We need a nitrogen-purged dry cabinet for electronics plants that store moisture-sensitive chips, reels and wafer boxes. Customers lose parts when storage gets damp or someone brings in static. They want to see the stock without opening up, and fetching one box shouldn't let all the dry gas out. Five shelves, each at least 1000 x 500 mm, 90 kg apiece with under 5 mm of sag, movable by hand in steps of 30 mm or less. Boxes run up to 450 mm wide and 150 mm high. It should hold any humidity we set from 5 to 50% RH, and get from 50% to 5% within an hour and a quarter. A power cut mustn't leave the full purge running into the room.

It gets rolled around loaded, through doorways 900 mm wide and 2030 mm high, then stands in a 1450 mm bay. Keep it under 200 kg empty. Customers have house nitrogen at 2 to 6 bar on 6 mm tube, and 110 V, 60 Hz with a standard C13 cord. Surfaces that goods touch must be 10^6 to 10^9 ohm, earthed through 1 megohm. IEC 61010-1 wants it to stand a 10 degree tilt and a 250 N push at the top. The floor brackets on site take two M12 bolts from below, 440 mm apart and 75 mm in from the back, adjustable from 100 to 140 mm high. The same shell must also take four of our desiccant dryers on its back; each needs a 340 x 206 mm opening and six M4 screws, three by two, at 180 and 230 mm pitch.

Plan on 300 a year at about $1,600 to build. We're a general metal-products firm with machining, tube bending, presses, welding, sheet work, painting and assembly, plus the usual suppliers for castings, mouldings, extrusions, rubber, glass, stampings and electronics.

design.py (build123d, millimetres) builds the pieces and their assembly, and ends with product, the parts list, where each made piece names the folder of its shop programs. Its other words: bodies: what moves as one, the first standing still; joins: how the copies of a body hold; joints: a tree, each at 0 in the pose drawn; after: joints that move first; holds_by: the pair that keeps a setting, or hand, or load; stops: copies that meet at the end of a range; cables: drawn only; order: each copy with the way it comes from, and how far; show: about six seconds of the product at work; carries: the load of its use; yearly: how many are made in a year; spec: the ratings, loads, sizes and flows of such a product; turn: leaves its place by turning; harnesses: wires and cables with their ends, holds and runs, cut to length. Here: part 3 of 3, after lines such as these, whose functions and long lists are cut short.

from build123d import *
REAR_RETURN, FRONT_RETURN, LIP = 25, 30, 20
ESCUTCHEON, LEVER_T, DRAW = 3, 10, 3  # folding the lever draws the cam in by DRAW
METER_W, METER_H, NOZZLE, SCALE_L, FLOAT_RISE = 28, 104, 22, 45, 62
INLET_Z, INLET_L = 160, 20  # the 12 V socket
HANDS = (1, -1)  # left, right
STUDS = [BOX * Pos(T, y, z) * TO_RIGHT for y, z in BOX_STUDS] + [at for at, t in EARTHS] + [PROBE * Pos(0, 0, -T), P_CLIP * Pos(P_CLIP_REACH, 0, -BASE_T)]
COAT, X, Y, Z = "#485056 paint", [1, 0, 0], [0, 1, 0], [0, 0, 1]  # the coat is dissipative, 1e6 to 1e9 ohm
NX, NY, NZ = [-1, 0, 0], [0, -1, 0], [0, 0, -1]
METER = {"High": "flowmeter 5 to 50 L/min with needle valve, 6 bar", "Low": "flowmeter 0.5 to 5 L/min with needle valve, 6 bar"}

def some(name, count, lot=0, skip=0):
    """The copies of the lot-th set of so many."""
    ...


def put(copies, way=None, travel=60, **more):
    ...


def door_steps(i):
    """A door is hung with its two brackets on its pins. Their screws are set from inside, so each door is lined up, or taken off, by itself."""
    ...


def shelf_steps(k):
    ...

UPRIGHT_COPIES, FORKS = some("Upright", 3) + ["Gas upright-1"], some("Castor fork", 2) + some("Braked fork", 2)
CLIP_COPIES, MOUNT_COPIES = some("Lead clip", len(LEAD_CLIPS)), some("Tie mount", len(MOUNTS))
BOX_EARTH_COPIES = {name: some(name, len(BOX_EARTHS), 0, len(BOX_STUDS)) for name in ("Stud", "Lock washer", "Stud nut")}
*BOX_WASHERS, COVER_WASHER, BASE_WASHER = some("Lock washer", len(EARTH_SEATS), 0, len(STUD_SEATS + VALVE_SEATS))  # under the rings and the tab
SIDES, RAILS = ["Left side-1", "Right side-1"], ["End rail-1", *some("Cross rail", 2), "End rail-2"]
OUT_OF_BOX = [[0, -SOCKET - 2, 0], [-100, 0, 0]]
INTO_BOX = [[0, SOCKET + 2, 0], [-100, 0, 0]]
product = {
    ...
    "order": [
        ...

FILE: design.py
        put("Floor-1"), put("@base 1", NZ, 100), put("@base 2", path=[[0, -20, 0], [0, 0, -100]]), put("Back-1", NY), *[put(f"@{wall.lower()}", Z, 1800) for wall in SIDES],
        put("Rear rail-1", Y, 700), *[put(f"Corner post-{n}", path=[[0, LIP, 0], [-s * 60, 0, 0], [0, 700, 0]]) for n, s in enumerate(HANDS, 1)],
        *[put(f"@{copy.lower()}", Y) for copy in RAILS], put("Soffit-1", Z), put("@top", Z), put("Plinth-1", Y), put(some("Rivet nut", 24), NY),
        *[put([f"Castor head-{n}", fork, f"Castor wheel-{n}", f"Castor tyre-{n}", *([f"Brake pedal-{n - 2}"] if n > 2 else [])], NZ) for n, fork in enumerate(FORKS, 1)],
        *[step for n in range(1, 5) for step in ({"group": f"foot {n}", "steps": [put([f"Levelling foot-{n}", f"Foot pad-{n}"]), put(f"Lock nut-{n}", Z)]}, put(f"@foot {n}", NZ))],
        put(BASE_WASHER, NZ), put("Earth clip-1", NY), *[put(copies, NZ) for copies in ("P-clip-1", ["Lock washer-7", "Lock washer-9"], ["Stud nut-7", "Stud nut-9"])],
        {"group": "controller", "steps": [put("Controller board-1"), *[put([f"Key-{n}", f"Key button-{n}"], Y) for n in (1, 2, 3)], put(some("Key cap", 3), Y)]},
        {"group": "valve", "steps": [put(["Solenoid valve-1", "Valve plunger-1"]), put("Port fitting-1", Y), put("Port fitting-2", NY), put("Short tube-1", Y)]},
        {"group": "inlet line", "steps": [put("Short tube-3"), put("Restrictor-1", Y), put("Tee-1", Y), put("Regulator-1", NY), put("Short tube-4", NY)]},
        {"group": "gas box", "steps": [  # built and tested on the bench; the long and the curved tubes are bent and pushed in by hand
            put("Gas box-1"), put([*BOX_EARTH_COPIES["Stud"], *MOUNT_COPIES], X), put(some("Standoff", 4), Y), put("Display window-1", Y),
            *[put([f"Clinch nut-{n}", f"Clinch nut-{n + 2}"], path=[[0, 0, way], [-30, 0, 0]]) for n, way in ((7, 5), (8, -5))], put(BOX_WASHERS, NX, 100),
            put("@controller", path=OUT_OF_BOX), put(some("Board screw", 4), path=OUT_OF_BOX),
            *[put([f"{size} {part}-1" for part in ("flowmeter", "needle", "float")], Y) for size in METER], put(some("Panel nut", 4), path=[[0, -NOZZLE - 2, 0], [-60, 0, 30]]),
            put("Bulkhead-1", NY), put("Panel nut-5", path=[[0, NOZZLE + 2, 0], [-60, 0, 30]]), put("@valve", path=OUT_OF_BOX), put(some("Lock washer", 2, 0, len(STUDS)), NZ), put(some("Valve screw", 2), NZ),
            put("@inlet line", path=INTO_BOX), put("Short tube-2", path=OUT_OF_BOX), put("Tee-2", path=OUT_OF_BOX), put(["Bypass tube-1", *some("Branch tube", 2)], in_place="threaded"),
            put("Power socket-1", NY), put("Panel nut-7", path=[[0, INLET_L + 2, 0], [-60, 0, 0]]), *[put(BOX_EARTH_COPIES[name], NX, 100) for name in ("Lock washer", "Stud nut")]]},
        put("@gas box", NX), put(some("Lock washer", 4), NX, 100), put(some("Stud nut", 4), NX, 100),
        put("Bulkhead-2", NX, 120), put("Cable gland-1", NX, 120), put("Bleed valve-1", NX), put(["Panel nut-6", "Bleed nut-1", "Gland nut-1"], X),
        put("Grommet-1", NY), put("Outlet tube-1", in_place="threaded"), put("Feed tube-1", in_place="threaded"),
        *[put(copy, X) for copy in ("Humidity probe-1", "Lock washer-8", "Stud nut-8")], put(CLIP_COPIES, NY), put("Cable tie-1", in_place="tied"),
        {"group": "cover", "steps": [put("Box cover-1"), put("Stud-6", NX), *[put(copy, X) for copy in (COVER_WASHER, "Earth tab-1", "Lock washer-6", "Stud nut-6")]]},
        put("@cover", NX), put(["Cover screw-1", "Cover screw-3"], NZ), put(["Cover screw-2", "Cover screw-4"], Z),
        *[step for k in range(5) for step in shelf_steps(k)],
        put(some("Post seal", 6), Y), put(some("Centre post", 3), Y), put(some("Post screw", 6), Y),
        *[step for i in range(6) for step in door_steps(i)],
        *[step for n in range(1, 5) for step in ({"group": f"plate {n}", "steps": [put(f"Blanking plate-{n}"), put(f"Plate gasket-{n}", Y)]}, put(f"@plate {n}", NY))], put(some("Plate screw", 24), NY),
    ],
    "show": [*[{"move": {name.format(n): to for n in (3, 5)}, "seconds": seconds} for name, to, seconds in (
                ("lever {}", 90, 0.4), ("handle {}.slide", DRAW, 0.1), ("handle {}.turn", 90, 0.4), ("door {}", 140, 1.4),
                ("door {}", 0, 1.4), ("handle {}.turn", 0, 0.4), ("handle {}.slide", 0, 0.1), ("lever {}", 0, 0.4))],
             {"move": {"high needle": 1080, "low needle": 720}, "seconds": 0.6},
             {"light": True, "move": {"valve": 2, "high float": 36, "low float": 20}, "seconds": 1}],
}
